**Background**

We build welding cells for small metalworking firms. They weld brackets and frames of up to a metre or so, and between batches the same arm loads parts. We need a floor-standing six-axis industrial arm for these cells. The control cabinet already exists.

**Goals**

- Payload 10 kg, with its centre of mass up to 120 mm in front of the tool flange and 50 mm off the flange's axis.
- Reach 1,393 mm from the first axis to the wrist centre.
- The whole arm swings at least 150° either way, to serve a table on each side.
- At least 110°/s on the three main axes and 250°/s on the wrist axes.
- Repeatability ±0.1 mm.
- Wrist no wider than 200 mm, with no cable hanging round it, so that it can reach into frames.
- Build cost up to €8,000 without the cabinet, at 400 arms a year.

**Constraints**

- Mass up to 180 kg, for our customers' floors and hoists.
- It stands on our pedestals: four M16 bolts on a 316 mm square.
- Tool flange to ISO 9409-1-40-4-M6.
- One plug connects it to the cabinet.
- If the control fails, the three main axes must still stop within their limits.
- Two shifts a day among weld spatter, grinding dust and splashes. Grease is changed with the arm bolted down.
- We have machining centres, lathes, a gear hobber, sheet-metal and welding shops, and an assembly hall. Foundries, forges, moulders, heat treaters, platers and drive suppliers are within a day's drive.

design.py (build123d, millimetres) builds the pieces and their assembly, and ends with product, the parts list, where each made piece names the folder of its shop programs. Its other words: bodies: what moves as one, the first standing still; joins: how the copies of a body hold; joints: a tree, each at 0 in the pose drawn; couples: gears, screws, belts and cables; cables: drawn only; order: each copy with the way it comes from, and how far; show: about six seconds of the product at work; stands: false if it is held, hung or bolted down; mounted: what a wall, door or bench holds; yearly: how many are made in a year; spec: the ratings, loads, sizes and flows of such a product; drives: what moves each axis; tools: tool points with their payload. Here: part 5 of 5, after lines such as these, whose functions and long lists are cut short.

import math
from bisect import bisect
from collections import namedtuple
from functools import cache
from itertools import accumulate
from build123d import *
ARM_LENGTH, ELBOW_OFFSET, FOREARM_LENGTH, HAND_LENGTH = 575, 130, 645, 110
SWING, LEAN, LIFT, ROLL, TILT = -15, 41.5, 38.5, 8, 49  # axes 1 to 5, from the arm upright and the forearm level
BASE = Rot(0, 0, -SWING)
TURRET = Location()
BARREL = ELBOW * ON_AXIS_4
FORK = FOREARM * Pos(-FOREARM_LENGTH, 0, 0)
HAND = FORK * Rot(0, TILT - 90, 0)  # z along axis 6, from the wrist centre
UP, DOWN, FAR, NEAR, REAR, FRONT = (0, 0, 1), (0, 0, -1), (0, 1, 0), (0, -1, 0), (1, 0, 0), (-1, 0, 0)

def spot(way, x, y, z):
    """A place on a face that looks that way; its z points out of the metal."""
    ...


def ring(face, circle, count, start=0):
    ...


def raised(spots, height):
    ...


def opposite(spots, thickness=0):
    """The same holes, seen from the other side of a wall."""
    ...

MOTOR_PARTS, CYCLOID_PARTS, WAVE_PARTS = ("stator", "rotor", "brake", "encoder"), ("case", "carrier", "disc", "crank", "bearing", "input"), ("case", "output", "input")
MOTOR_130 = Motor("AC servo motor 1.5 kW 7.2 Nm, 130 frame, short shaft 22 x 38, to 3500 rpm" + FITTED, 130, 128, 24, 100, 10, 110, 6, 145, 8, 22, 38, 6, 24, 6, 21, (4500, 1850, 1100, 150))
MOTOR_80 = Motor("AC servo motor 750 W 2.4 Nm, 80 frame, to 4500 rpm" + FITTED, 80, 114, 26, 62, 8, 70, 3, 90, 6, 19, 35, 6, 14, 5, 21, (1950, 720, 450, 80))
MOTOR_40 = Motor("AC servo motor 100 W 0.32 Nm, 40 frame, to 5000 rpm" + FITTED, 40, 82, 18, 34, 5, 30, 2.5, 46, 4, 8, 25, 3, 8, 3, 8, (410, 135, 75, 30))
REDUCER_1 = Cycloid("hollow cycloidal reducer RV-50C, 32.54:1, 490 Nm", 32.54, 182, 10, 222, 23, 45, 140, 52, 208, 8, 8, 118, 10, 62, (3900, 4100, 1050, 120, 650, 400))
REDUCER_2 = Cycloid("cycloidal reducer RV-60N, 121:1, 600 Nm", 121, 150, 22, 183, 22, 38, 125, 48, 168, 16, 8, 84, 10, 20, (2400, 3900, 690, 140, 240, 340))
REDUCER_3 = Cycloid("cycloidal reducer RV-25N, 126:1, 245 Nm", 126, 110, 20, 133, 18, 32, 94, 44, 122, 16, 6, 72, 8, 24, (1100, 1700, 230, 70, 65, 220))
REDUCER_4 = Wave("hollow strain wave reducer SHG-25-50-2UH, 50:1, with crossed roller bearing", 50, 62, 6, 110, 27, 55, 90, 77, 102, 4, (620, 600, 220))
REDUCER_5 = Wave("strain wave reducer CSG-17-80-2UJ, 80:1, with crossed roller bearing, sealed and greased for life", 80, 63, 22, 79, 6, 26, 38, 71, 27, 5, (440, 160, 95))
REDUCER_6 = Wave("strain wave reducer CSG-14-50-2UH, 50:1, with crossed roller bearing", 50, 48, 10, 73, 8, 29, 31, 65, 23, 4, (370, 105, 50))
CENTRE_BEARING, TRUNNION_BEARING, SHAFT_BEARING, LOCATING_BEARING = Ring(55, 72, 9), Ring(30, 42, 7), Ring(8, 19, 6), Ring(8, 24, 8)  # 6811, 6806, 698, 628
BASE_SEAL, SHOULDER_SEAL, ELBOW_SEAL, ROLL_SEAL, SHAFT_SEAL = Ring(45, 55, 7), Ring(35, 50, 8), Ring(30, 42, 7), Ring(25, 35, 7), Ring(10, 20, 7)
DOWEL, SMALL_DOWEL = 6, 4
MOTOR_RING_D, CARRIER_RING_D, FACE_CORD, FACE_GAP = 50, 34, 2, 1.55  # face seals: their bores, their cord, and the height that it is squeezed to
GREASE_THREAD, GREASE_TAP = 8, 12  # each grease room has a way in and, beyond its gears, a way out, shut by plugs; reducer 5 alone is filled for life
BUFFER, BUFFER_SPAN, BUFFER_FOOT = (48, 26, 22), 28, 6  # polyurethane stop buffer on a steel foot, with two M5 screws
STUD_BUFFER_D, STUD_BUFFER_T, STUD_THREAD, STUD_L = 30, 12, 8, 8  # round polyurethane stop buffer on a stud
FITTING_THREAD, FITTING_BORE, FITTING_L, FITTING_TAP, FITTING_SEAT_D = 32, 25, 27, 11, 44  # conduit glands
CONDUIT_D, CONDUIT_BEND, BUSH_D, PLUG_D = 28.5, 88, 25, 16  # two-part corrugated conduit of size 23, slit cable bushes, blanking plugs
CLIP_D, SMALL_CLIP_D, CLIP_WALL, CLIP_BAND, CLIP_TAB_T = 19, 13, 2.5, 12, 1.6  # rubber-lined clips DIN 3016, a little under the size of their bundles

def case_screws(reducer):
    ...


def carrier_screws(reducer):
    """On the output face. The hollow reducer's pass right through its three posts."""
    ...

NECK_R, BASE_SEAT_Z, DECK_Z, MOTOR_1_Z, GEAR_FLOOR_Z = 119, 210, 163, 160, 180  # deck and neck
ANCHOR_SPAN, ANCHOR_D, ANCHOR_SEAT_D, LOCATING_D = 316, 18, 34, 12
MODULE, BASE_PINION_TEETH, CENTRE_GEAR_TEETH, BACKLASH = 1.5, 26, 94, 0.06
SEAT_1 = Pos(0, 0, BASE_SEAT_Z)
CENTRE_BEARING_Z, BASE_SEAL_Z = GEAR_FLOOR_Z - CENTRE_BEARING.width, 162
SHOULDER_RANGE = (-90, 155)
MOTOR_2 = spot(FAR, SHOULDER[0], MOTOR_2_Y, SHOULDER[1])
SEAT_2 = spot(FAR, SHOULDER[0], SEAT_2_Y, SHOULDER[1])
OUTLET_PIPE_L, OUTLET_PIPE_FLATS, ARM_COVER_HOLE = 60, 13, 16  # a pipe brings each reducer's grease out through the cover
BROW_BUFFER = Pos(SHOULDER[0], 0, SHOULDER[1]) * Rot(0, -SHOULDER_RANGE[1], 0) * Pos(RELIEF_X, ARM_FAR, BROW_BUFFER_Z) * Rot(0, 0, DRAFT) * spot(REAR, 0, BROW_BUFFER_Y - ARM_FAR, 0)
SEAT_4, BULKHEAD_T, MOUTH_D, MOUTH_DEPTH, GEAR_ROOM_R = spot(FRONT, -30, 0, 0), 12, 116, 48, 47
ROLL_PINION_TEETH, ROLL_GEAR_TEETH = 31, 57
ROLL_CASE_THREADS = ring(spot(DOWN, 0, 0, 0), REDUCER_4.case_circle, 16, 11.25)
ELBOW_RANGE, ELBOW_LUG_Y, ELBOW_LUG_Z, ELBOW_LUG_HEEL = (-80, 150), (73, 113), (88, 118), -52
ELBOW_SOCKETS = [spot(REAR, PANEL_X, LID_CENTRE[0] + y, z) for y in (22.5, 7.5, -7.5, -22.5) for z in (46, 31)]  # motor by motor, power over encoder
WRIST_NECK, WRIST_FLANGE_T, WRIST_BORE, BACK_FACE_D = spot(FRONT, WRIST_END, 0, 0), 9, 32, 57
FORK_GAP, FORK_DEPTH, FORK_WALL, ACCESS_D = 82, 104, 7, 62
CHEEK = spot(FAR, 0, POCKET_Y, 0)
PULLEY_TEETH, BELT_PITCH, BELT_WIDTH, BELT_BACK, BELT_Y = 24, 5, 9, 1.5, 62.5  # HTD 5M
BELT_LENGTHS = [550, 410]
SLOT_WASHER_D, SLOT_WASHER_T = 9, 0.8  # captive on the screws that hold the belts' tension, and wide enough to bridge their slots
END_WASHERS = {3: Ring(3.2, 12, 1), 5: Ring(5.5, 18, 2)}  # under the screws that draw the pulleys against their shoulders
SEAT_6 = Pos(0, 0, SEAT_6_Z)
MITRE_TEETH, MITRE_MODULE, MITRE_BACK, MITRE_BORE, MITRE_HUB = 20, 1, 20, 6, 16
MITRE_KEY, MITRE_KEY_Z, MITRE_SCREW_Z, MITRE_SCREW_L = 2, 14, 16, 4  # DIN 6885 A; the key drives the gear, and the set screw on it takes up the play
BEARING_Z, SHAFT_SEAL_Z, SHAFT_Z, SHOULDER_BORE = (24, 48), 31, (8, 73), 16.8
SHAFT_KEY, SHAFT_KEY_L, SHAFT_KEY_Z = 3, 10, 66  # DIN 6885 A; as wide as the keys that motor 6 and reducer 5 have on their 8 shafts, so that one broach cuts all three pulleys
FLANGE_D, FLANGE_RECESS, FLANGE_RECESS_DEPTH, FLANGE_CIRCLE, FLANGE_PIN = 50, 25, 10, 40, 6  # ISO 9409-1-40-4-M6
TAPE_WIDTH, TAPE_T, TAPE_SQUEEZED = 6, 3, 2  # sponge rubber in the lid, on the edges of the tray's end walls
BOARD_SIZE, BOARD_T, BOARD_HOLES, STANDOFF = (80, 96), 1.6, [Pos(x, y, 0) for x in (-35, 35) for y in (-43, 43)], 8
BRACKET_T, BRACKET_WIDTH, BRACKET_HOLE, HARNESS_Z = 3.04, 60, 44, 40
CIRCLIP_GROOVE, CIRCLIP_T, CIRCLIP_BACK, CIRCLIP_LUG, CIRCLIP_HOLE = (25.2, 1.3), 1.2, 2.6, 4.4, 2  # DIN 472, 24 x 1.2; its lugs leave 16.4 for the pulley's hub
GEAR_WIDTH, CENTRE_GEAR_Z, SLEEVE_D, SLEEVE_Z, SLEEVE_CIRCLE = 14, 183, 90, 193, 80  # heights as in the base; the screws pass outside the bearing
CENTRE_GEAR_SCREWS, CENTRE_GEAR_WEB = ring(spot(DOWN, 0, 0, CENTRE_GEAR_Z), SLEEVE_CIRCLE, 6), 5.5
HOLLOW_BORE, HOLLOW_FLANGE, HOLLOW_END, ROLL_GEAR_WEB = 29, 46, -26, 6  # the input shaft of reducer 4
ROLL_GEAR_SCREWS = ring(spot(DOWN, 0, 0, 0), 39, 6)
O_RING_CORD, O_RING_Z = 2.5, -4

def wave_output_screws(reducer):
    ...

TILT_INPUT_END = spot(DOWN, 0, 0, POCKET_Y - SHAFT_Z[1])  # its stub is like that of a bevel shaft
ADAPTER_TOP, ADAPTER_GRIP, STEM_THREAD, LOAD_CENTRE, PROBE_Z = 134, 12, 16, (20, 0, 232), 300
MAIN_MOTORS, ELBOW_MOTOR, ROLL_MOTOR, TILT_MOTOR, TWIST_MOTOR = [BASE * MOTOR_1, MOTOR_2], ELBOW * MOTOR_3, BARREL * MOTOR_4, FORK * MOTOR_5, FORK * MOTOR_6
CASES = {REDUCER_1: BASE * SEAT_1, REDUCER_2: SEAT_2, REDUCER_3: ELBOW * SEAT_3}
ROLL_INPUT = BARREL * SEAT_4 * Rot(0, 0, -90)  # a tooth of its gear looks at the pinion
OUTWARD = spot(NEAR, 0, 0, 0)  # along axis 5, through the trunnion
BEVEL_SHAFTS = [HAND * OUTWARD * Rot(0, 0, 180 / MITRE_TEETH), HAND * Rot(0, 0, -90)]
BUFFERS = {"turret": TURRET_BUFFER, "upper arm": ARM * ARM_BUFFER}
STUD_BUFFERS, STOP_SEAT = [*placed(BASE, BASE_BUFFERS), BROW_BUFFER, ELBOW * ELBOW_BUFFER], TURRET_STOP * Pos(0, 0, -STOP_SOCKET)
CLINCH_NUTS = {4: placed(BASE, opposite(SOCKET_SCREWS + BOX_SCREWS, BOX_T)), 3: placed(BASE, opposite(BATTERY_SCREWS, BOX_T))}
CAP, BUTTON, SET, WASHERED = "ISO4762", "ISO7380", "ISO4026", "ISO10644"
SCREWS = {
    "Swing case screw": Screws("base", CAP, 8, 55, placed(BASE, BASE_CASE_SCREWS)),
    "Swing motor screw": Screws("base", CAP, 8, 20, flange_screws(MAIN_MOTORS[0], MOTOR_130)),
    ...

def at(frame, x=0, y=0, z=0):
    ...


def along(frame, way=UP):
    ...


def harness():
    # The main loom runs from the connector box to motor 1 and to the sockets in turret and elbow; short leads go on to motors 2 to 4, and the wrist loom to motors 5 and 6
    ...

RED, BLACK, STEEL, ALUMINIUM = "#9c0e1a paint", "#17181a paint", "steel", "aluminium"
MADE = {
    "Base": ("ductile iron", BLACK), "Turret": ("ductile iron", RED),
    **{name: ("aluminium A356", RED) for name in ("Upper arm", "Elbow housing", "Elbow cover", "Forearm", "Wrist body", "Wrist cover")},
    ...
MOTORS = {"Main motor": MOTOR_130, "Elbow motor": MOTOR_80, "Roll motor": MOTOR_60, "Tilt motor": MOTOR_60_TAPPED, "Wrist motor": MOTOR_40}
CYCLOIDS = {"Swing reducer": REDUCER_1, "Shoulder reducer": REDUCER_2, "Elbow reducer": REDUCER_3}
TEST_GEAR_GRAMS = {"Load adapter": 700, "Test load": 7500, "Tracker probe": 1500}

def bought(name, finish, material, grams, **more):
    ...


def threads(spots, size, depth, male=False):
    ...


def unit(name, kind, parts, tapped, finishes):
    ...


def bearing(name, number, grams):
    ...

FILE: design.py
def pieces():
    listed = {name: {"folder": name.lower().replace(" ", "_"), "material": material, "finish": finish} for name, (material, finish) in MADE.items()}
    listed |= {name: {"bought": f"{s.standard} M{s.size}x{s.length}", "finish": "blackened steel"} for name, s in SCREWS.items()}
    listed |= {name: bought(f"socket head screw M{s.size}x{s.length} with captive washer, {s.standard}", "blackened steel", "steel", 2.5,
                            threads=threads([Pos(0, 0, -SLOT_WASHER_T)], s.size, s.length - SLOT_WASHER_T, True)) for name, s in SCREWS.items() if s.standard == WASHERED}
    for name, motor in MOTORS.items():
        tapped = {"rotor": threads([Pos(0, 0, motor.shaft_l)], motor.end_screw, motor.end_tap)} if motor.end_screw else {}
        listed |= unit(name, motor, MOTOR_PARTS, tapped, {"stator": BLACK, "encoder": "black plastic"})
    for name, reducer in CYCLOIDS.items():
        hollow = {"case": threads(opposite(case_screws(reducer)), reducer.case_screw, reducer.flange_t),
                  "input": threads(ring(spot(DOWN, 0, 0, SLEEVE_Z - BASE_SEAT_Z), SLEEVE_CIRCLE, len(CENTRE_GEAR_SCREWS)), 4, 7.5)}
        listed |= unit(name, reducer, CYCLOID_PARTS, hollow if reducer is REDUCER_1 else {"carrier": threads(carrier_screws(reducer), reducer.screw, 17)}, {"case": "blackened steel"})
        listed[name.replace("reducer", "O-ring")] = {"bought": f"ORING {reducer.pilot - 4}x{O_RING_CORD}"}
    listed["Swing reducer pilot bearing"] = bought(REDUCER_1.name, STEEL, "bearing steel 100Cr6", 83)
    listed |= unit("Roll reducer", REDUCER_4, WAVE_PARTS, {"case": threads(ROLL_CASE_THREADS, 4, 10), "input": threads(raised(ROLL_GEAR_SCREWS, -HOLLOW_END), 3, 7)}, {})
    for name, reducer in (("Tilt reducer", REDUCER_5), ("Twist reducer", REDUCER_6)):
        centre = threads([Pos(0, 0, reducer.face)], GREASE_THREAD, GREASE_TAP) if reducer is REDUCER_6 else []
        stub = {"input": threads([TILT_INPUT_END], MOTOR_40.end_screw, MOTOR_40.end_tap)} if reducer is REDUCER_5 else {}
        listed |= unit(name, reducer, WAVE_PARTS, {"output": threads(wave_output_screws(reducer), reducer.screw, 9) + centre, **stub}, {"case": "blackened steel"})
    for name, motor in (("Shoulder seal washer", MOTOR_130), ("Elbow seal washer", MOTOR_80)):
        listed[name] = bought(f"bonded seal washer M{motor.end_screw}", "zinc steel", "steel", 0.3)
    for name, seal in (("Base seal", BASE_SEAL), ("Shoulder seal", SHOULDER_SEAL), ("Elbow seal", ELBOW_SEAL), ("Roll seal", ROLL_SEAL), ("Shaft seal", SHAFT_SEAL)):
        listed[name] = bought("radial shaft seal DIN 3760 A {}x{}x{}".format(*seal), "black rubber", "rubber NBR", seal.outside / 4)
    for name, length in zip(("Tilt belt", "Twist belt"), BELT_LENGTHS):
        listed[name] = bought(f"toothed belt HTD {length}-5M-{BELT_WIDTH}", "black rubber", "rubber CR", length * 0.036)
    test_gear = "test load with laser tracker probe"
    connector = "modular heavy-duty connector size 16B, keyed, with locking levers: 6 x 40 A, 8 x 16 A and 8 x 10 A at 250 V, 25 x 4 A at 50 V, and earth"
    return listed | bearing("Centre bearing", 6811, 83) | bearing("Trunnion bearing", 6806, 26) | bearing("Shaft bearing", 698, 7.2) | bearing("Locating bearing", 628, 17) | {
        **{name: bought(f"parallel key DIN 6885 A {width}x{width}x{SHAFT_KEY_L}", STEEL, "steel C45", grams) for name, width, grams in (("Shaft key", SHAFT_KEY, 0.7), ("Mitre key", MITRE_KEY, 0.3))},
        **{name: bought("large washer {}x{}x{}".format(*END_WASHERS[size]), "zinc steel", "steel", grams) for name, size, grams in (("Pulley washer", 3, 0.8), ("Tilt pulley washer", 5, 3.6))},
        "Motor O-ring": {"bought": f"ORING {MOTOR_RING_D}x{FACE_CORD}"}, "Carrier O-ring": {"bought": f"ORING {CARRIER_RING_D}x{FACE_CORD}"},
        "Roll O-ring": {"bought": f"ORING {REDUCER_4.pilot - 3}x2"},
        "Carrier dowel": {"bought": f"ISO2338 {DOWEL}x{2 * DOWEL}"}, "Small dowel": {"bought": f"ISO2338 {SMALL_DOWEL}x10"},
        "Standoff": {"bought": f"STANDOFF M3x{STANDOFF}"}, "Box nut": {"bought": "CLINCH M4"}, "Battery nut": {"bought": "CLINCH M3"},
        "Earth stud": {"bought": "STUD M4x12"}, "Earth washer": bought("serrated lock washer DIN 6798 A M4", "zinc steel", "spring steel", 0.1), "Earth nut": {"bought": "ISO4032 M4"},
        "Mitre gear": bought(f"mitre gear, module {MITRE_MODULE}, {MITRE_TEETH} teeth, hardened, bore {MITRE_BORE} H7 with keyway {MITRE_KEY}", STEEL, "steel C45", 16,
                             threads=threads([spot(REAR, MITRE_HUB / 2, 0, MITRE_SCREW_Z)], 3, MITRE_SCREW_L)),
        "Circlip": bought(f"circlip DIN 472 {LOCATING_BEARING.outside}x{CIRCLIP_T}", "blackened steel", "spring steel", 1.4),
        "Buffer": bought("polyurethane stop buffer {}x{}x{} on a steel foot".format(*BUFFER), "#b8741a plastic", "TPU", 28),
        "Stud buffer": bought(f"polyurethane stop buffer {STUD_BUFFER_D}x{STUD_BUFFER_T} with stud M{STUD_THREAD}", "grey plastic", "TPU", 22, threads=threads([Location()], STUD_THREAD, STUD_L, True)),
        "Lifting eye": bought("eye bolt DIN 580 M12", RED, "steel", 170, threads=threads([Location()], 12, 20.5, True)),
        "Conduit gland": bought("split conduit gland M32x1.5 for two-part corrugated conduit of size 23", "black plastic", "PA6", 22, threads=threads([Location()], FITTING_THREAD, FITTING_TAP - 2, True)),
        "Conduit holder": bought("holder with strain relief rib for corrugated conduit of size 23", "black plastic", "PA6", 18),
        "Outlet pipe": bought(f"grease extension pipe M{GREASE_THREAD} x {OUTLET_PIPE_L}, male and female", "zinc steel", "steel", 58,
                              threads=threads([Location()], GREASE_THREAD, 10, True) + threads([Pos(0, 0, OUTLET_PIPE_L)], GREASE_THREAD, GREASE_TAP)),
        "Box tape": bought(f"self-adhesive EPDM foam tape {TAPE_WIDTH}x{TAPE_T}", "black rubber", "foam", 1),
        "Grease nipple": bought("grease nipple DIN 71412 A M8", "zinc steel", "steel", 6, threads=threads([Location()], 8, 6, True)),
        "Cable bush": bought(f"slit multiple cable grommet {BUSH_D}", "black rubber", "rubber NBR", 3), "Neck bush": bought(f"slit multiple cable grommet {WRIST_BORE}", "black rubber", "rubber NBR", 5),
        "Harness bush": bought(f"slit multiple cable grommet {BRACKET_HOLE}", "black rubber", "rubber NBR", 4),
        **{name: bought(f"rubber-lined clip DIN 3016-1 {d}x{CLIP_BAND}", "zinc steel", "steel", grams) for name, d, grams in (("Harness clip", CLIP_D, 11), ("Cable clip", SMALL_CLIP_D, 8))},
        "Clip nut": {"bought": "ISO4032 M5"},
        **{f"Turret {half}": bought("hybrid connector, keyed and latched, with screw lug: 4 x 30 A at 600 V and 8 x 5 A", "black plastic", "PA6", 9) for half in ("socket", "plug")},
        **{f"Elbow {half}": bought("snap-in panel connector, 8 ways of 13 A at 600 V, pitch 3, keyed and latched", "black plastic", "PA6", 2) for half in ("socket", "plug")},
        "Blanking plug": bought(f"blanking plug {PLUG_D}", "white plastic", "TPE", 1), "Fork plug": bought(f"blanking plug {ACCESS_D}", "#9c0e1a plastic", "TPE", 7),
        "Battery": bought("encoder backup pack, lithium thionyl chloride 3.6 V 5.2 Ah, with fuse and keyed plug", "blue plastic", "ABS", 45),
        "Base socket": bought(connector, "dark grey paint", "aluminium A380", 330), "Base plug": bought(connector, "dark grey paint", "aluminium A380", 380),
        "Load adapter": bought("tool adapter ISO 9409-1-40-4-M6 to M16", "blackened steel", "steel", TEST_GEAR_GRAMS["Load adapter"], prop=True,
                               threads=threads([Pos(0, 0, ADAPTER_TOP)], STEM_THREAD, 20)),
        "Test load": bought(test_gear, "blackened steel", "steel", TEST_GEAR_GRAMS["Test load"], prop=True, threads=threads([Pos(0, 0, ADAPTER_TOP)], STEM_THREAD, 16, True)),
        "Tracker probe": bought(test_gear, BLACK, "aluminium", TEST_GEAR_GRAMS["Tracker probe"], prop=True),
    }


def copies(name, *numbers):
    return [f"{name}-{n}" for n in numbers]


def single(*names):
    return [f"{name}-1" for name in names]


def screw_copies(name):
    return copies(name, *range(1, len(SCREWS[name].seats) + 1))


def motor_parts(name, n=1, parts=MOTOR_PARTS):
    return [f"{name} {part}-{n}" for part in parts]


def motor_case(name, n=1):
    return motor_parts(name, n, ("stator", "brake", "encoder"))


def cycloid_case(name):
    return single(f"{name} case") + copies(f"{name} bearing", 1, 2)


def cycloid_carrier(name):
    return single(f"{name} carrier") + copies(f"{name} disc", 1, 2) + copies(f"{name} crank", 1, 2, 3)


def cycloid_parts(name):
    return cycloid_case(name) + cycloid_carrier(name) + single(f"{name} input")


def wave_parts(name):
    return single(*(f"{name} {part}" for part in WAVE_PARTS))


def elbow_connectors(half):
    return copies(f"Elbow {half}", *range(1, len(ELBOW_SOCKETS) + 1))


def bevel_shaft_parts(n):
    return [f"{name}-{n}" for name in ("Bevel shaft", "Mitre gear", "Mitre key", "Mitre screw", "Shaft key", "Shaft bearing inner", "Locating bearing inner")]


def bodies():
    moving = {
        "base": single("Base"),
        "swing rotor": single("Main motor rotor", "Base pinion"),
        "centre gear": single("Centre gear", "Swing reducer input", "Centre bearing inner"),
        "turret": single("Turret", "Base tube", "Top cover", "Rear cover", "Shoulder seal", "Shoulder O-ring", "Carrier dowel", "Stop sleeve", "Conduit gland", "Cable bush", "Blanking plug")
        + single("Hub liner", "Harness clip", "Cable clip", "Turret socket", "Turret plug")
        + single("Top gasket", "Rear gasket", "Swing reducer pilot bearing") + ["Stud buffer-3"] + cycloid_carrier("Swing reducer") + cycloid_case("Shoulder reducer") + motor_case("Main motor", 2) + copies("Lifting eye", 1, 2) + ["Buffer-1", "Blanking plug-6"],
        "shoulder rotor": ["Main motor rotor-2", "Shoulder reducer input-1", "Shoulder seal washer-1"],
        "upper arm": ["Upper arm-1", "Shoulder load ring-1", "Elbow load ring-1", "Buffer-2"] + cycloid_carrier("Shoulder reducer") + cycloid_carrier("Elbow reducer") + copies("Arm cover", 1, 2) + copies("Carrier O-ring", 1, 2)
        + copies("Carrier dowel", 2, 3) + copies("Conduit holder", 1, 2) + copies("Outlet pipe", 1, 2) + copies("Blanking plug", 2, 3, 4, 5),
        "elbow": single("Elbow housing", "Elbow cover", "Elbow lid", "Lid gasket", "Elbow seal", "Elbow O-ring", "Roll reducer case", "Roll O-ring", "Roll seal", "Grease nipple")
        + cycloid_case("Elbow reducer") + motor_case("Elbow motor") + motor_case("Roll motor") + copies("Small dowel", 1, 2) + ["Cable bush-2", "Stud buffer-4", "Conduit gland-2"]
        + ["Socket bracket-1", "Cable clip-2", "Clip nut-1"] + elbow_connectors("socket") + elbow_connectors("plug"),
        "elbow rotor": single("Elbow motor rotor", "Elbow reducer input", "Elbow seal washer"),
        "roll rotor": single("Roll motor rotor", "Roll pinion"),
        "roll input": single("Roll reducer input", "Roll gear"),
        "forearm": single("Forearm", "Roll reducer output", "Roll tube", "Wrist body", "Neck bush", "Fork plug", "Tilt reducer case", "Support ring", "Trunnion bearing outer", "Tilt belt", "Twist belt")
        + motor_case("Tilt motor") + motor_case("Wrist motor") + single("Motor mount", "Motor plate") + copies("Wrist cover", 1, 2) + copies("Wrist gasket", 1, 2) + ["Small dowel-3"],
        "tilt rotor": single("Tilt motor rotor", "Tilt pulley", "Tilt pulley washer"),
        "twist rotor": ["Wrist motor rotor-1", "Twist pulley-1", "Pulley washer-3", "Pulley screw-3"],
        "tilt input": single("Tilt reducer input", "Pulley", "Pulley washer", "Pulley screw"),
        "hand": single("Tilt housing", "Tilt reducer output", "Trunnion", "Trunnion bearing inner", "Circlip", "Twist reducer case")
        + copies("Shaft bearing outer", 1, 2) + copies("Locating bearing outer", 1, 2) + copies("Shaft seal", 1, 2),
        "cross shaft": bevel_shaft_parts(1) + ["Pulley-2", "Pulley washer-2", "Pulley screw-2"],
        "twist input": bevel_shaft_parts(2) + ["Twist reducer input-1"],
        "flange": single("Twist reducer output", "Tool flange", *TEST_GEAR_GRAMS),
    }
    return {link: names + [c for name, s in SCREWS.items() if s.body == link for c in screw_copies(name)] for link, names in moving.items()}


def pressed(into, *names):
    return [[name, into, "press"] for name in names]


def hinge(name, on, moves, frame, way=UP, span=None, pose=0):
    return {"name": name, "type": "hinge", "on": on, "moves": moves, "at": at(frame), "axis": along(frame, way), **({"range": [end - pose for end in span]} if span else {})}


def reduction(follower, joint, ratio, name, output):
    return {"follows": follower, "drive": joint, "ratio": ratio, "between": single(f"{name} input", f"{name} {output}"), "unit": True}


def drive(joint, motor, n, rated, peak, speed, **more):
    return {"joint": joint, "by": motor_parts(motor, n, ("stator", "rotor")), "rated": rated, "peak": peak, "speed": speed, "brake": True, **more}


def put(names, frame=None, way=UP, travel=150):
    return {"put": [names] if isinstance(names, str) else names, **({} if frame is None else {"from": along(frame, way), "travel": travel})}


def group(name, *steps):
    return {"group": name, "steps": list(steps)}


def driven(name, *numbers, travel=150):
    """Screws that go in from one side."""
    return put(copies(name, *numbers) or screw_copies(name), SCREWS[name].seats[numbers[0] - 1 if numbers else 0], travel=travel)


def stretched(name):
    return {"put": [name], "in_place": "opened"}


def bearing_rings(name, n=1):
    return [f"{name} outer-{n}", f"{name} inner-{n}"]


def shaft_group(name, n):
    shaft = BEVEL_SHAFTS[n - 1]
    return group(name, put(f"Bevel shaft-{n}"), put(bearing_rings("Locating bearing", n), shaft, UP, 40), put([f"Shaft key-{n}", f"Mitre key-{n}"], shaft, REAR, 20))


def shaft_steps(name, n):
    """The inner bearing, the seal and the shaft's locating bearing are pressed in one by one, each by its outer ring."""
    shaft = BEVEL_SHAFTS[n - 1]
    return put(bearing_rings("Shaft bearing", n), shaft), put(f"Shaft seal-{n}", shaft), put(f"@{name}", shaft)


def pulley_steps(pulley, n, frame, way=UP):
    """A pulley on an 8 shaft, with washer and end screw number n."""
    return put(pulley, frame, way), put(f"Pulley washer-{n}", frame, way), driven("Pulley screw", n)


def order():
    return [
        # axis 1
        put("Base-1"), put("Base seal-1", BASE), put("Stud buffer-1", STUD_BUFFERS[0]), put("Stud buffer-2", STUD_BUFFERS[1]), driven("Base grease plug"),
        driven("Base drain plug", travel=300),
        group("swing reducer", put(cycloid_parts("Swing reducer") + ["Swing reducer pilot bearing-1"]), stretched("Swing O-ring-1"), put(["Base tube-1", "Carrier dowel-1"], TURRET)),
        group("centre gear", put("Centre gear-1"), put(bearing_rings("Centre bearing"), BASE, DOWN, 40)),
        group("turret", put("Turret-1"), put("Hub liner-1", TURRET, DOWN), put("@swing reducer", TURRET, DOWN), driven("Swing carrier screw"), put("@centre gear", TURRET, DOWN), driven("Centre gear screw"),
              put("Stop sleeve-1", STOP_SEAT), driven("Turret stop screw"), put("Stud buffer-3", BROW_BUFFER, travel=60), driven("Swing grease plug", travel=300),
              put(copies("Lifting eye", 1, 2) + ["Buffer-1", "Blanking plug-1"], TURRET, travel=300), driven("Turret buffer screw", travel=300)),
        put("@turret", TURRET), driven("Swing case screw", travel=300),
        group("swing motor", put(motor_parts("Main motor", 1)), put("Base pinion-1", BASE), driven("Base pinion screw")),
        put("Motor O-ring-1", BASE, DOWN, 300), put("@swing motor", BASE, DOWN, 300), driven("Swing motor screw", travel=300),
        group("bracket", put("Harness bracket-1"), put("Harness bush-1", BASE, REAR)), put("@bracket", BASE, DOWN, 300), driven("Bracket screw", travel=300),
        put("Shoulder seal-1", TURRET, NEAR, 200), driven("Shoulder grease plug", travel=250),
        group("shoulder reducer", put(cycloid_parts("Shoulder reducer")), stretched("Shoulder O-ring-1"), put("Carrier dowel-2", TURRET, FAR)),
        put("@shoulder reducer", TURRET, FAR, 350), driven("Shoulder case screw", travel=250),
        put(motor_parts("Main motor", 2), TURRET, NEAR, 200), driven("Shoulder motor screw", travel=200), put("Shoulder seal washer-1", TURRET, FAR, 300), driven("Shoulder input screw", travel=350),
        group("upper arm", put("Upper arm-1"), put(copies("Carrier O-ring", 1, 2), TURRET, NEAR)), put("@upper arm", TURRET, FAR, 200),
        put("Shoulder load ring-1", TURRET, FAR), driven("Shoulder carrier screw", travel=200),
        # axes 3 and 4
        group("forearm", put(wave_parts("Roll reducer")), stretched("Roll O-ring-1"), put("Roll tube-1", BARREL, FRONT), put("Forearm-1", BARREL, FRONT), driven("Forearm screw"),
              put("Small dowel-3", BARREL, FRONT)),
        group("elbow cover", put("Elbow cover-1"), put("Roll seal-1", BARREL, FRONT), put(copies("Small dowel", 1, 2), BARREL, FRONT), put("Cable bush-2", BARREL, NEAR)),
        group("roll motor", put(motor_parts("Roll motor")), put("Roll pinion-1", BARREL, FRONT), driven("Roll pinion screw")),
        group("elbow reducer", put(cycloid_parts("Elbow reducer")), stretched("Elbow O-ring-1"), put("Carrier dowel-3", TURRET, FAR)),
        group("elbow", put("Elbow housing-1"), put("@forearm", BARREL, FRONT, 200), driven("Roll case screw"), put("Roll gear-1", BARREL, REAR), driven("Roll gear screw"),
              put("@elbow cover", BARREL, REAR), driven("Elbow cover screw"), put("@roll motor", BARREL, REAR), driven("Roll motor screw"),
              put("Elbow seal-1", TURRET, NEAR), put("@elbow reducer", TURRET, FAR), driven("Elbow case screw"), put(motor_parts("Elbow motor"), TURRET, NEAR), driven("Elbow motor screw"),
              put("Elbow seal washer-1", TURRET, FAR), driven("Elbow input screw"), put("Conduit gland-2", TURRET, FAR), put("Stud buffer-4", STUD_BUFFERS[3], travel=200),
              put("Grease nipple-1", BARREL), driven("Elbow grease plug", 1), driven("Elbow grease plug", 2)),
        put("@elbow", TURRET, NEAR, 400), put("Elbow load ring-1", TURRET, FAR), driven("Elbow carrier screw", travel=200), put(copies("Outlet pipe", 1, 2), TURRET, FAR), driven("Arm grease plug"),
        put("Buffer-2", BUFFERS["upper arm"]), driven("Arm buffer screw"),
        # axes 5 and 6. The wrist loom is drawn in through the neck and the roll tube, plug behind plug, before the two motors go in, and is plugged into them through the hand hole and the hole of the fork plug
        put("Wrist body-1", BARREL, FRONT), driven("Neck screw", travel=450), put("Neck bush-1", BARREL, FRONT, 450),
        put("Tilt housing-1", HAND), put(wave_parts("Tilt reducer"), FORK, FAR), driven("Tilt case screw"), driven("Tilt output screw"),
        shaft_group("twist shaft", 2), *shaft_steps("twist shaft", 2),
        {"put": ["Mitre gear-2"], "path": [along(HAND, (0, 0, -12.5)), along(HAND, (0, -150, 0))]}, driven("Mitre screw", 2),
        shaft_group("cross shaft", 1),
        group("trunnion", put("Trunnion-1"), *shaft_steps("cross shaft", 1), stretched("Circlip-1"), put("Mitre gear-1", HAND, FAR), driven("Mitre screw", 1)),
        put("@trunnion", HAND, NEAR), driven("Trunnion screw"),
        group("support", put("Support ring-1"), put(bearing_rings("Trunnion bearing"), FORK, FAR)), put("@support", FORK, NEAR), driven("Support ring screw"),
        put(wave_parts("Twist reducer"), HAND), driven("Twist case screw"), driven("Generator screw"), driven("Twist grease plug"), put("Tool flange-1", HAND), driven("Flange screw"),
        *(driven("Hand grease plug", n, travel=30) for n in (1, 2, 3)),
        group("twist motor", put(motor_parts("Wrist motor")), put("Motor plate-1", TWIST_MOTOR, travel=40), driven("Wrist motor screw"), *pulley_steps("Twist pulley-1", 3, TWIST_MOTOR)),
        put("@twist motor", FORK, NEAR, 200), driven("Motor plate screw"), put("Twist belt-1", FORK, NEAR), *pulley_steps("Pulley-2", 2, FORK, NEAR),
        {"put": ["Fork plug-1"], "path": [along(FORK, (-12, 0, 0)), along(FORK, (0, 0, -150))]},
        group("tilt motor", put(motor_parts("Tilt motor")), put("Motor mount-1", TILT_MOTOR, travel=40), driven("Tilt motor screw"),
              put("Tilt pulley-1", TILT_MOTOR), put("Tilt pulley washer-1", TILT_MOTOR), driven("Tilt pulley screw")),
        put("@tilt motor", FORK, FAR, 200), driven("Motor mount screw"), put("Tilt belt-1", FORK, FAR), *pulley_steps("Pulley-1", 1, FORK, FAR),
        # connector box, harness and covers. The main loom goes in finished and tested, socket behind socket, from the box through axis 1
        # and the glands' open holes to the elbow; bushes, conduit and glands then close round it. The leads of motors 2 to 4 go in from outside
        group("tray", put("Connector tray-1"), *(put(f"Box nut-{n + 1}", seat, travel=12) for n, seat in enumerate(CLINCH_NUTS[4])),
              put(copies("Battery nut", 1, 2) + copies("Standoff", 1, 2, 3, 4) + ["Earth stud-1"], BASE, DOWN), put("Earth washer-1", BASE), put("Earth nut-1", BASE),
              put(["Encoder board-1", "Battery-1"], BASE), driven("Board screw"), driven("Battery screw")),
        put("@tray", BASE, REAR), driven("Tray screw", travel=60), put(["Base socket-1", "Base plug-1"], BASE, REAR), driven("Socket screw"),
        put("Conduit gland-1", TURRET, FAR), put("Cable bush-1", TURRET, NEAR), put(copies("Blanking plug", 2, 3), TURRET, NEAR), put(copies("Blanking plug", 4, 5, 6), TURRET, FAR),
        put(copies("Arm cover", 1, 2) + copies("Conduit holder", 1, 2), TURRET, FAR), driven("Arm cover screw"), driven("Holder screw"),
        {"put": single("Turret socket", "Turret plug"), "path": [[0, 0, 2], [0, 20, 0], [0, 0, 150]]}, put(single("Harness clip", "Cable clip"), TURRET), driven("Turret clip screw"),
        group("socket bracket", put("Socket bracket-1"), put(elbow_connectors("socket") + elbow_connectors("plug"), BARREL, FRONT, 20),
              put("Cable clip-2", BARREL, DOWN), driven("Elbow clip screw"), put("Clip nut-1", BARREL)),
        {"put": ["@socket bracket"], "path": [along(BARREL, leg) for leg in ((20, 0, 0), (0, 0, 5.5), (35.5, 0, 0), (0, 0, 18), (150, 0, 0))]}, driven("Socket bracket screw"),
        put("Hatch gasket-1", BASE, FAR), put("Hatch cover-1", BASE, FAR), driven("Hatch screw"),
        put(["Top gasket-1", "Rear gasket-1"], TURRET), put(["Top cover-1", "Rear cover-1"], TURRET), driven("Turret cover screw"),
        put("Lid gasket-1", BARREL, REAR), put("Elbow lid-1", BARREL, REAR), driven("Elbow lid screw"),
        put("Wrist gasket-1", FORK, FAR), put("Wrist cover-1", FORK, FAR), driven("Wrist cover screw", *range(1, 7)),
        put("Wrist gasket-2", FORK, NEAR), put("Wrist cover-2", FORK, NEAR), driven("Wrist cover screw", *range(7, 13)),
        group("box lid", put("Box lid-1"), put(copies("Box tape", 1, 2), BASE, DOWN)), put("@box lid", BASE, REAR, 250), driven("Box screw", 1, 2), driven("Box screw", 3, 4),
        put("Load adapter-1", HAND), driven("Tool screw"), put(["Test load-1", "Tracker probe-1"], HAND),
    ]


product = {
    "name": "Six-axis industrial welding and handling arm, 10 kg",
    "yearly": 400,
    "pieces": pieces(),
    "bodies": bodies(),
    "joins": pressed("Base-1", "Base seal-1") + pressed("Centre gear-1", "Centre bearing inner-1") + pressed("Harness bracket-1", "Harness bush-1")
    + pressed("Connector tray-1", *copies("Box nut", *range(1, 9)), *copies("Battery nut", 1, 2), *copies("Standoff", 1, 2, 3, 4), "Earth stud-1")
    + pressed("Swing reducer carrier-1", "Base tube-1", "Carrier dowel-1") + pressed("Shoulder reducer carrier-1", "Carrier dowel-2") + pressed("Elbow reducer carrier-1", "Carrier dowel-3")
    + pressed("Turret-1", "Shoulder seal-1", "Cable bush-1", *copies("Blanking plug", 1, 6)) + pressed("Upper arm-1", *copies("Blanking plug", 2, 3, 4, 5))
    + pressed("Elbow housing-1", "Elbow seal-1") + pressed("Elbow cover-1", "Roll seal-1", "Cable bush-2", *copies("Small dowel", 1, 2))
    + pressed("Roll reducer output-1", "Roll tube-1") + pressed("Forearm-1", "Small dowel-3") + pressed("Wrist body-1", "Neck bush-1", "Fork plug-1")
    + pressed("Support ring-1", "Trunnion bearing outer-1") + pressed("Trunnion-1", *single("Trunnion bearing inner", "Shaft seal", "Shaft bearing outer", "Locating bearing outer"))
    + pressed("Tilt housing-1", "Shaft seal-2", "Shaft bearing outer-2", "Locating bearing outer-2") + pressed("Bevel shaft-1", "Locating bearing inner-1") + pressed("Bevel shaft-2", "Locating bearing inner-2")
    + [[f"Shaft bearing inner-{n}", f"Bevel shaft-{n}", "glue"] for n in (1, 2)] + [["Centre bearing outer-1", "Base-1", "glue"]]  # sliding fits, with retaining compound
    + [[name, "Socket bracket-1", "snap"] for name in elbow_connectors("socket")]
    + [["Rear gasket-1", "Turret-1", "glue"], ["Box tape-1", "Box lid-1", "glue"], ["Box tape-2", "Box lid-1", "glue"]],  # the foam is self-adhesive
    "joints": [
        hinge("swing", "base", "turret", SEAT_1, UP, (-170, 170), SWING),
        hinge("shoulder", "turret", "upper arm", SEAT_2, DOWN, SHOULDER_RANGE, LEAN),
        hinge("elbow", "upper arm", "elbow", CASES[REDUCER_3], UP, ELBOW_RANGE, LIFT),  # between the two links; against the floor, with axis 2, the forearm covers a whole turn
        hinge("roll", "elbow", "forearm", BARREL * SEAT_4, DOWN, (-180, 180), ROLL),
        hinge("tilt", "forearm", "hand", FORK, FAR, (-135, 135), TILT),
        hinge("twist", "hand", "flange", HAND * SEAT_6, UP, (-360, 360)),
        hinge("centre gear", "base", "centre gear", Pos(0, 0, CENTRE_BEARING_Z)),
        hinge("swing rotor", "base", "swing rotor", MAIN_MOTORS[0]),
        hinge("shoulder rotor", "turret", "shoulder rotor", MOTOR_2, DOWN),
        hinge("elbow rotor", "elbow", "elbow rotor", ELBOW_MOTOR),
        hinge("roll input", "elbow", "roll input", ROLL_INPUT, DOWN),
        hinge("roll rotor", "elbow", "roll rotor", ROLL_MOTOR, DOWN),
        hinge("tilt input", "forearm", "tilt input", FORK * CHEEK),
        hinge("tilt rotor", "forearm", "tilt rotor", TILT_MOTOR),
        hinge("twist input", "hand", "twist input", HAND * Pos(0, 0, BEARING_Z[0])),
        hinge("cross shaft", "hand", "cross shaft", HAND * OUTWARD * Pos(0, 0, BEARING_Z[0])),
        hinge("twist rotor", "forearm", "twist rotor", TWIST_MOTOR),
    ],
    "couples": [
        reduction("centre gear", "swing", REDUCER_1.ratio, "Swing reducer", "carrier"),
        {"follows": "swing rotor", "drive": "centre gear", "ratio": -CENTRE_GEAR_TEETH / BASE_PINION_TEETH, "between": single("Base pinion", "Centre gear")},
        reduction("shoulder rotor", "shoulder", REDUCER_2.ratio, "Shoulder reducer", "carrier"),
        reduction("elbow rotor", "elbow", -REDUCER_3.ratio, "Elbow reducer", "carrier"),
        reduction("roll input", "roll", -REDUCER_4.ratio, "Roll reducer", "output"),
        {"follows": "roll rotor", "drive": "roll input", "ratio": -ROLL_GEAR_TEETH / ROLL_PINION_TEETH, "between": single("Roll pinion", "Roll gear")},
        reduction("tilt input", "tilt", -REDUCER_5.ratio, "Tilt reducer", "output"),
        {"follows": "tilt rotor", "drive": "tilt input", "between": ["Tilt pulley-1", "Pulley-1"], "belt": "Tilt belt-1"},
        reduction("twist input", "twist", -REDUCER_6.ratio, "Twist reducer", "output"),
        {"follows": "cross shaft", "drive": "twist input", "ratio": -1, "between": copies("Mitre gear", 1, 2)},
        {"follows": "twist rotor", "drive": "cross shaft", "between": ["Twist pulley-1", "Pulley-2"], "belt": "Twist belt-1"},  # axis 5 turns this train too, which the controller makes up for
    ],
    "drives": [
        drive("swing", "Main motor", 1, 490, 1225, 125), drive("shoulder", "Main motor", 2, 600, 1500, 150), drive("elbow", "Elbow motor", 1, 240, 612, 150),
        drive("roll", "Roll motor", 1, 41, 123, 300), drive("twist", "Wrist motor", 1, 7, 23, 400, **{"with": "tilt"}),
        drive("tilt", "Tilt motor", 1, 29, 56, 300),  # the reducer's ratings, to which the amplifier is limited; the motor gives 0.64 x 80 x 0.7 = 36 Nm
    ],
    "tools": [{"on": "Tool flange-1", "at": at(HAND, z=HAND_LENGTH), "payload_kg": 10}],
    # Rails, all from the cabinet (three-phase 380 V, 3 kVA) through the base connector:
    #   motor phases, 200 V from one amplifier an axis; rated / peak current and the cable's cores:
    #     axes 1 and 2   9 / 27 A     4 x 1.5 mm2, d 9       axes 4 and 5   1.6 / 4.8 A   4 x 0.5 mm2, d 6
    #     axis 3         4.4 / 13 A   4 x 0.75 mm2, d 7      axis 6         0.9 / 2.8 A   4 x 0.3 mm2, d 5
    #   brakes, 24 V 3 A in all, from one relay output an axis, on two more cores of each motor cable;
    #   encoders, 5 V 1 A and one RS-485 pair an axis, by the signal trunk to the encoder board and on by six d 5 cables;
    #   encoder backup, 3.6 V from the battery, through a diode on that board;
    #   protective earth, 2.5 mm2 to the stud in the connector box, and a core of each motor cable; screw seats are masked from paint. The upper arm holds no electric part.
    # The connector's four modules: two of 3 x 40 A and 4 x 10 A, for the phases of axes 1 and 2 and of axes 5 and 6; one of 8 x 16 A, for those of axes 3 and 4;
    #   one of 25 x 4 A, for the six brakes, three returns and the 16 cores of the signal trunk.
    # Break connectors: one with 30 A contacts for motor 2, under the turret's top cover; two with 13 A contacts for each of motors 3 to 6, behind the elbow's lid.
    # The cabinet has the main breaker, a fuse for each rail and each amplifier's overload trip.
    # The stop buttons on cabinet and pendant open two channels: the amplifiers lose their torque enable and the brake relays drop. The arm has no fan.
    "cables": harness(),
    "order": order(),
    "show": [
        {"move": {"swing": 55, "shoulder": -20, "elbow": -45, "roll": -8, "tilt": -105}, "seconds": 1.5},
        {"move": {"shoulder": 5, "elbow": -30, "tilt": -95, "twist": 90}, "seconds": 0.8},
        {"move": {"swing": -45, "roll": 40, "twist": -180}, "seconds": 2.2, "steady": True},
        {"move": {"swing": -20, "shoulder": -45, "elbow": -20, "roll": -145, "tilt": 30, "twist": 180}, "seconds": 1.5},
        {"move": {"swing": 0, "shoulder": 0, "elbow": 0, "roll": 0, "tilt": 0, "twist": 0}, "seconds": 1.2},
    ],
    "stands": False,
    "mounted": ["Base-1"],
    "spec": {"grams": 160000 + sum(TEST_GEAR_GRAMS.values()), "mates": [["Tool flange-1", f"PCD {FLANGE_CIRCLE}"], ["Base-1", f"holes {ANCHOR_SPAN}"]]},
}
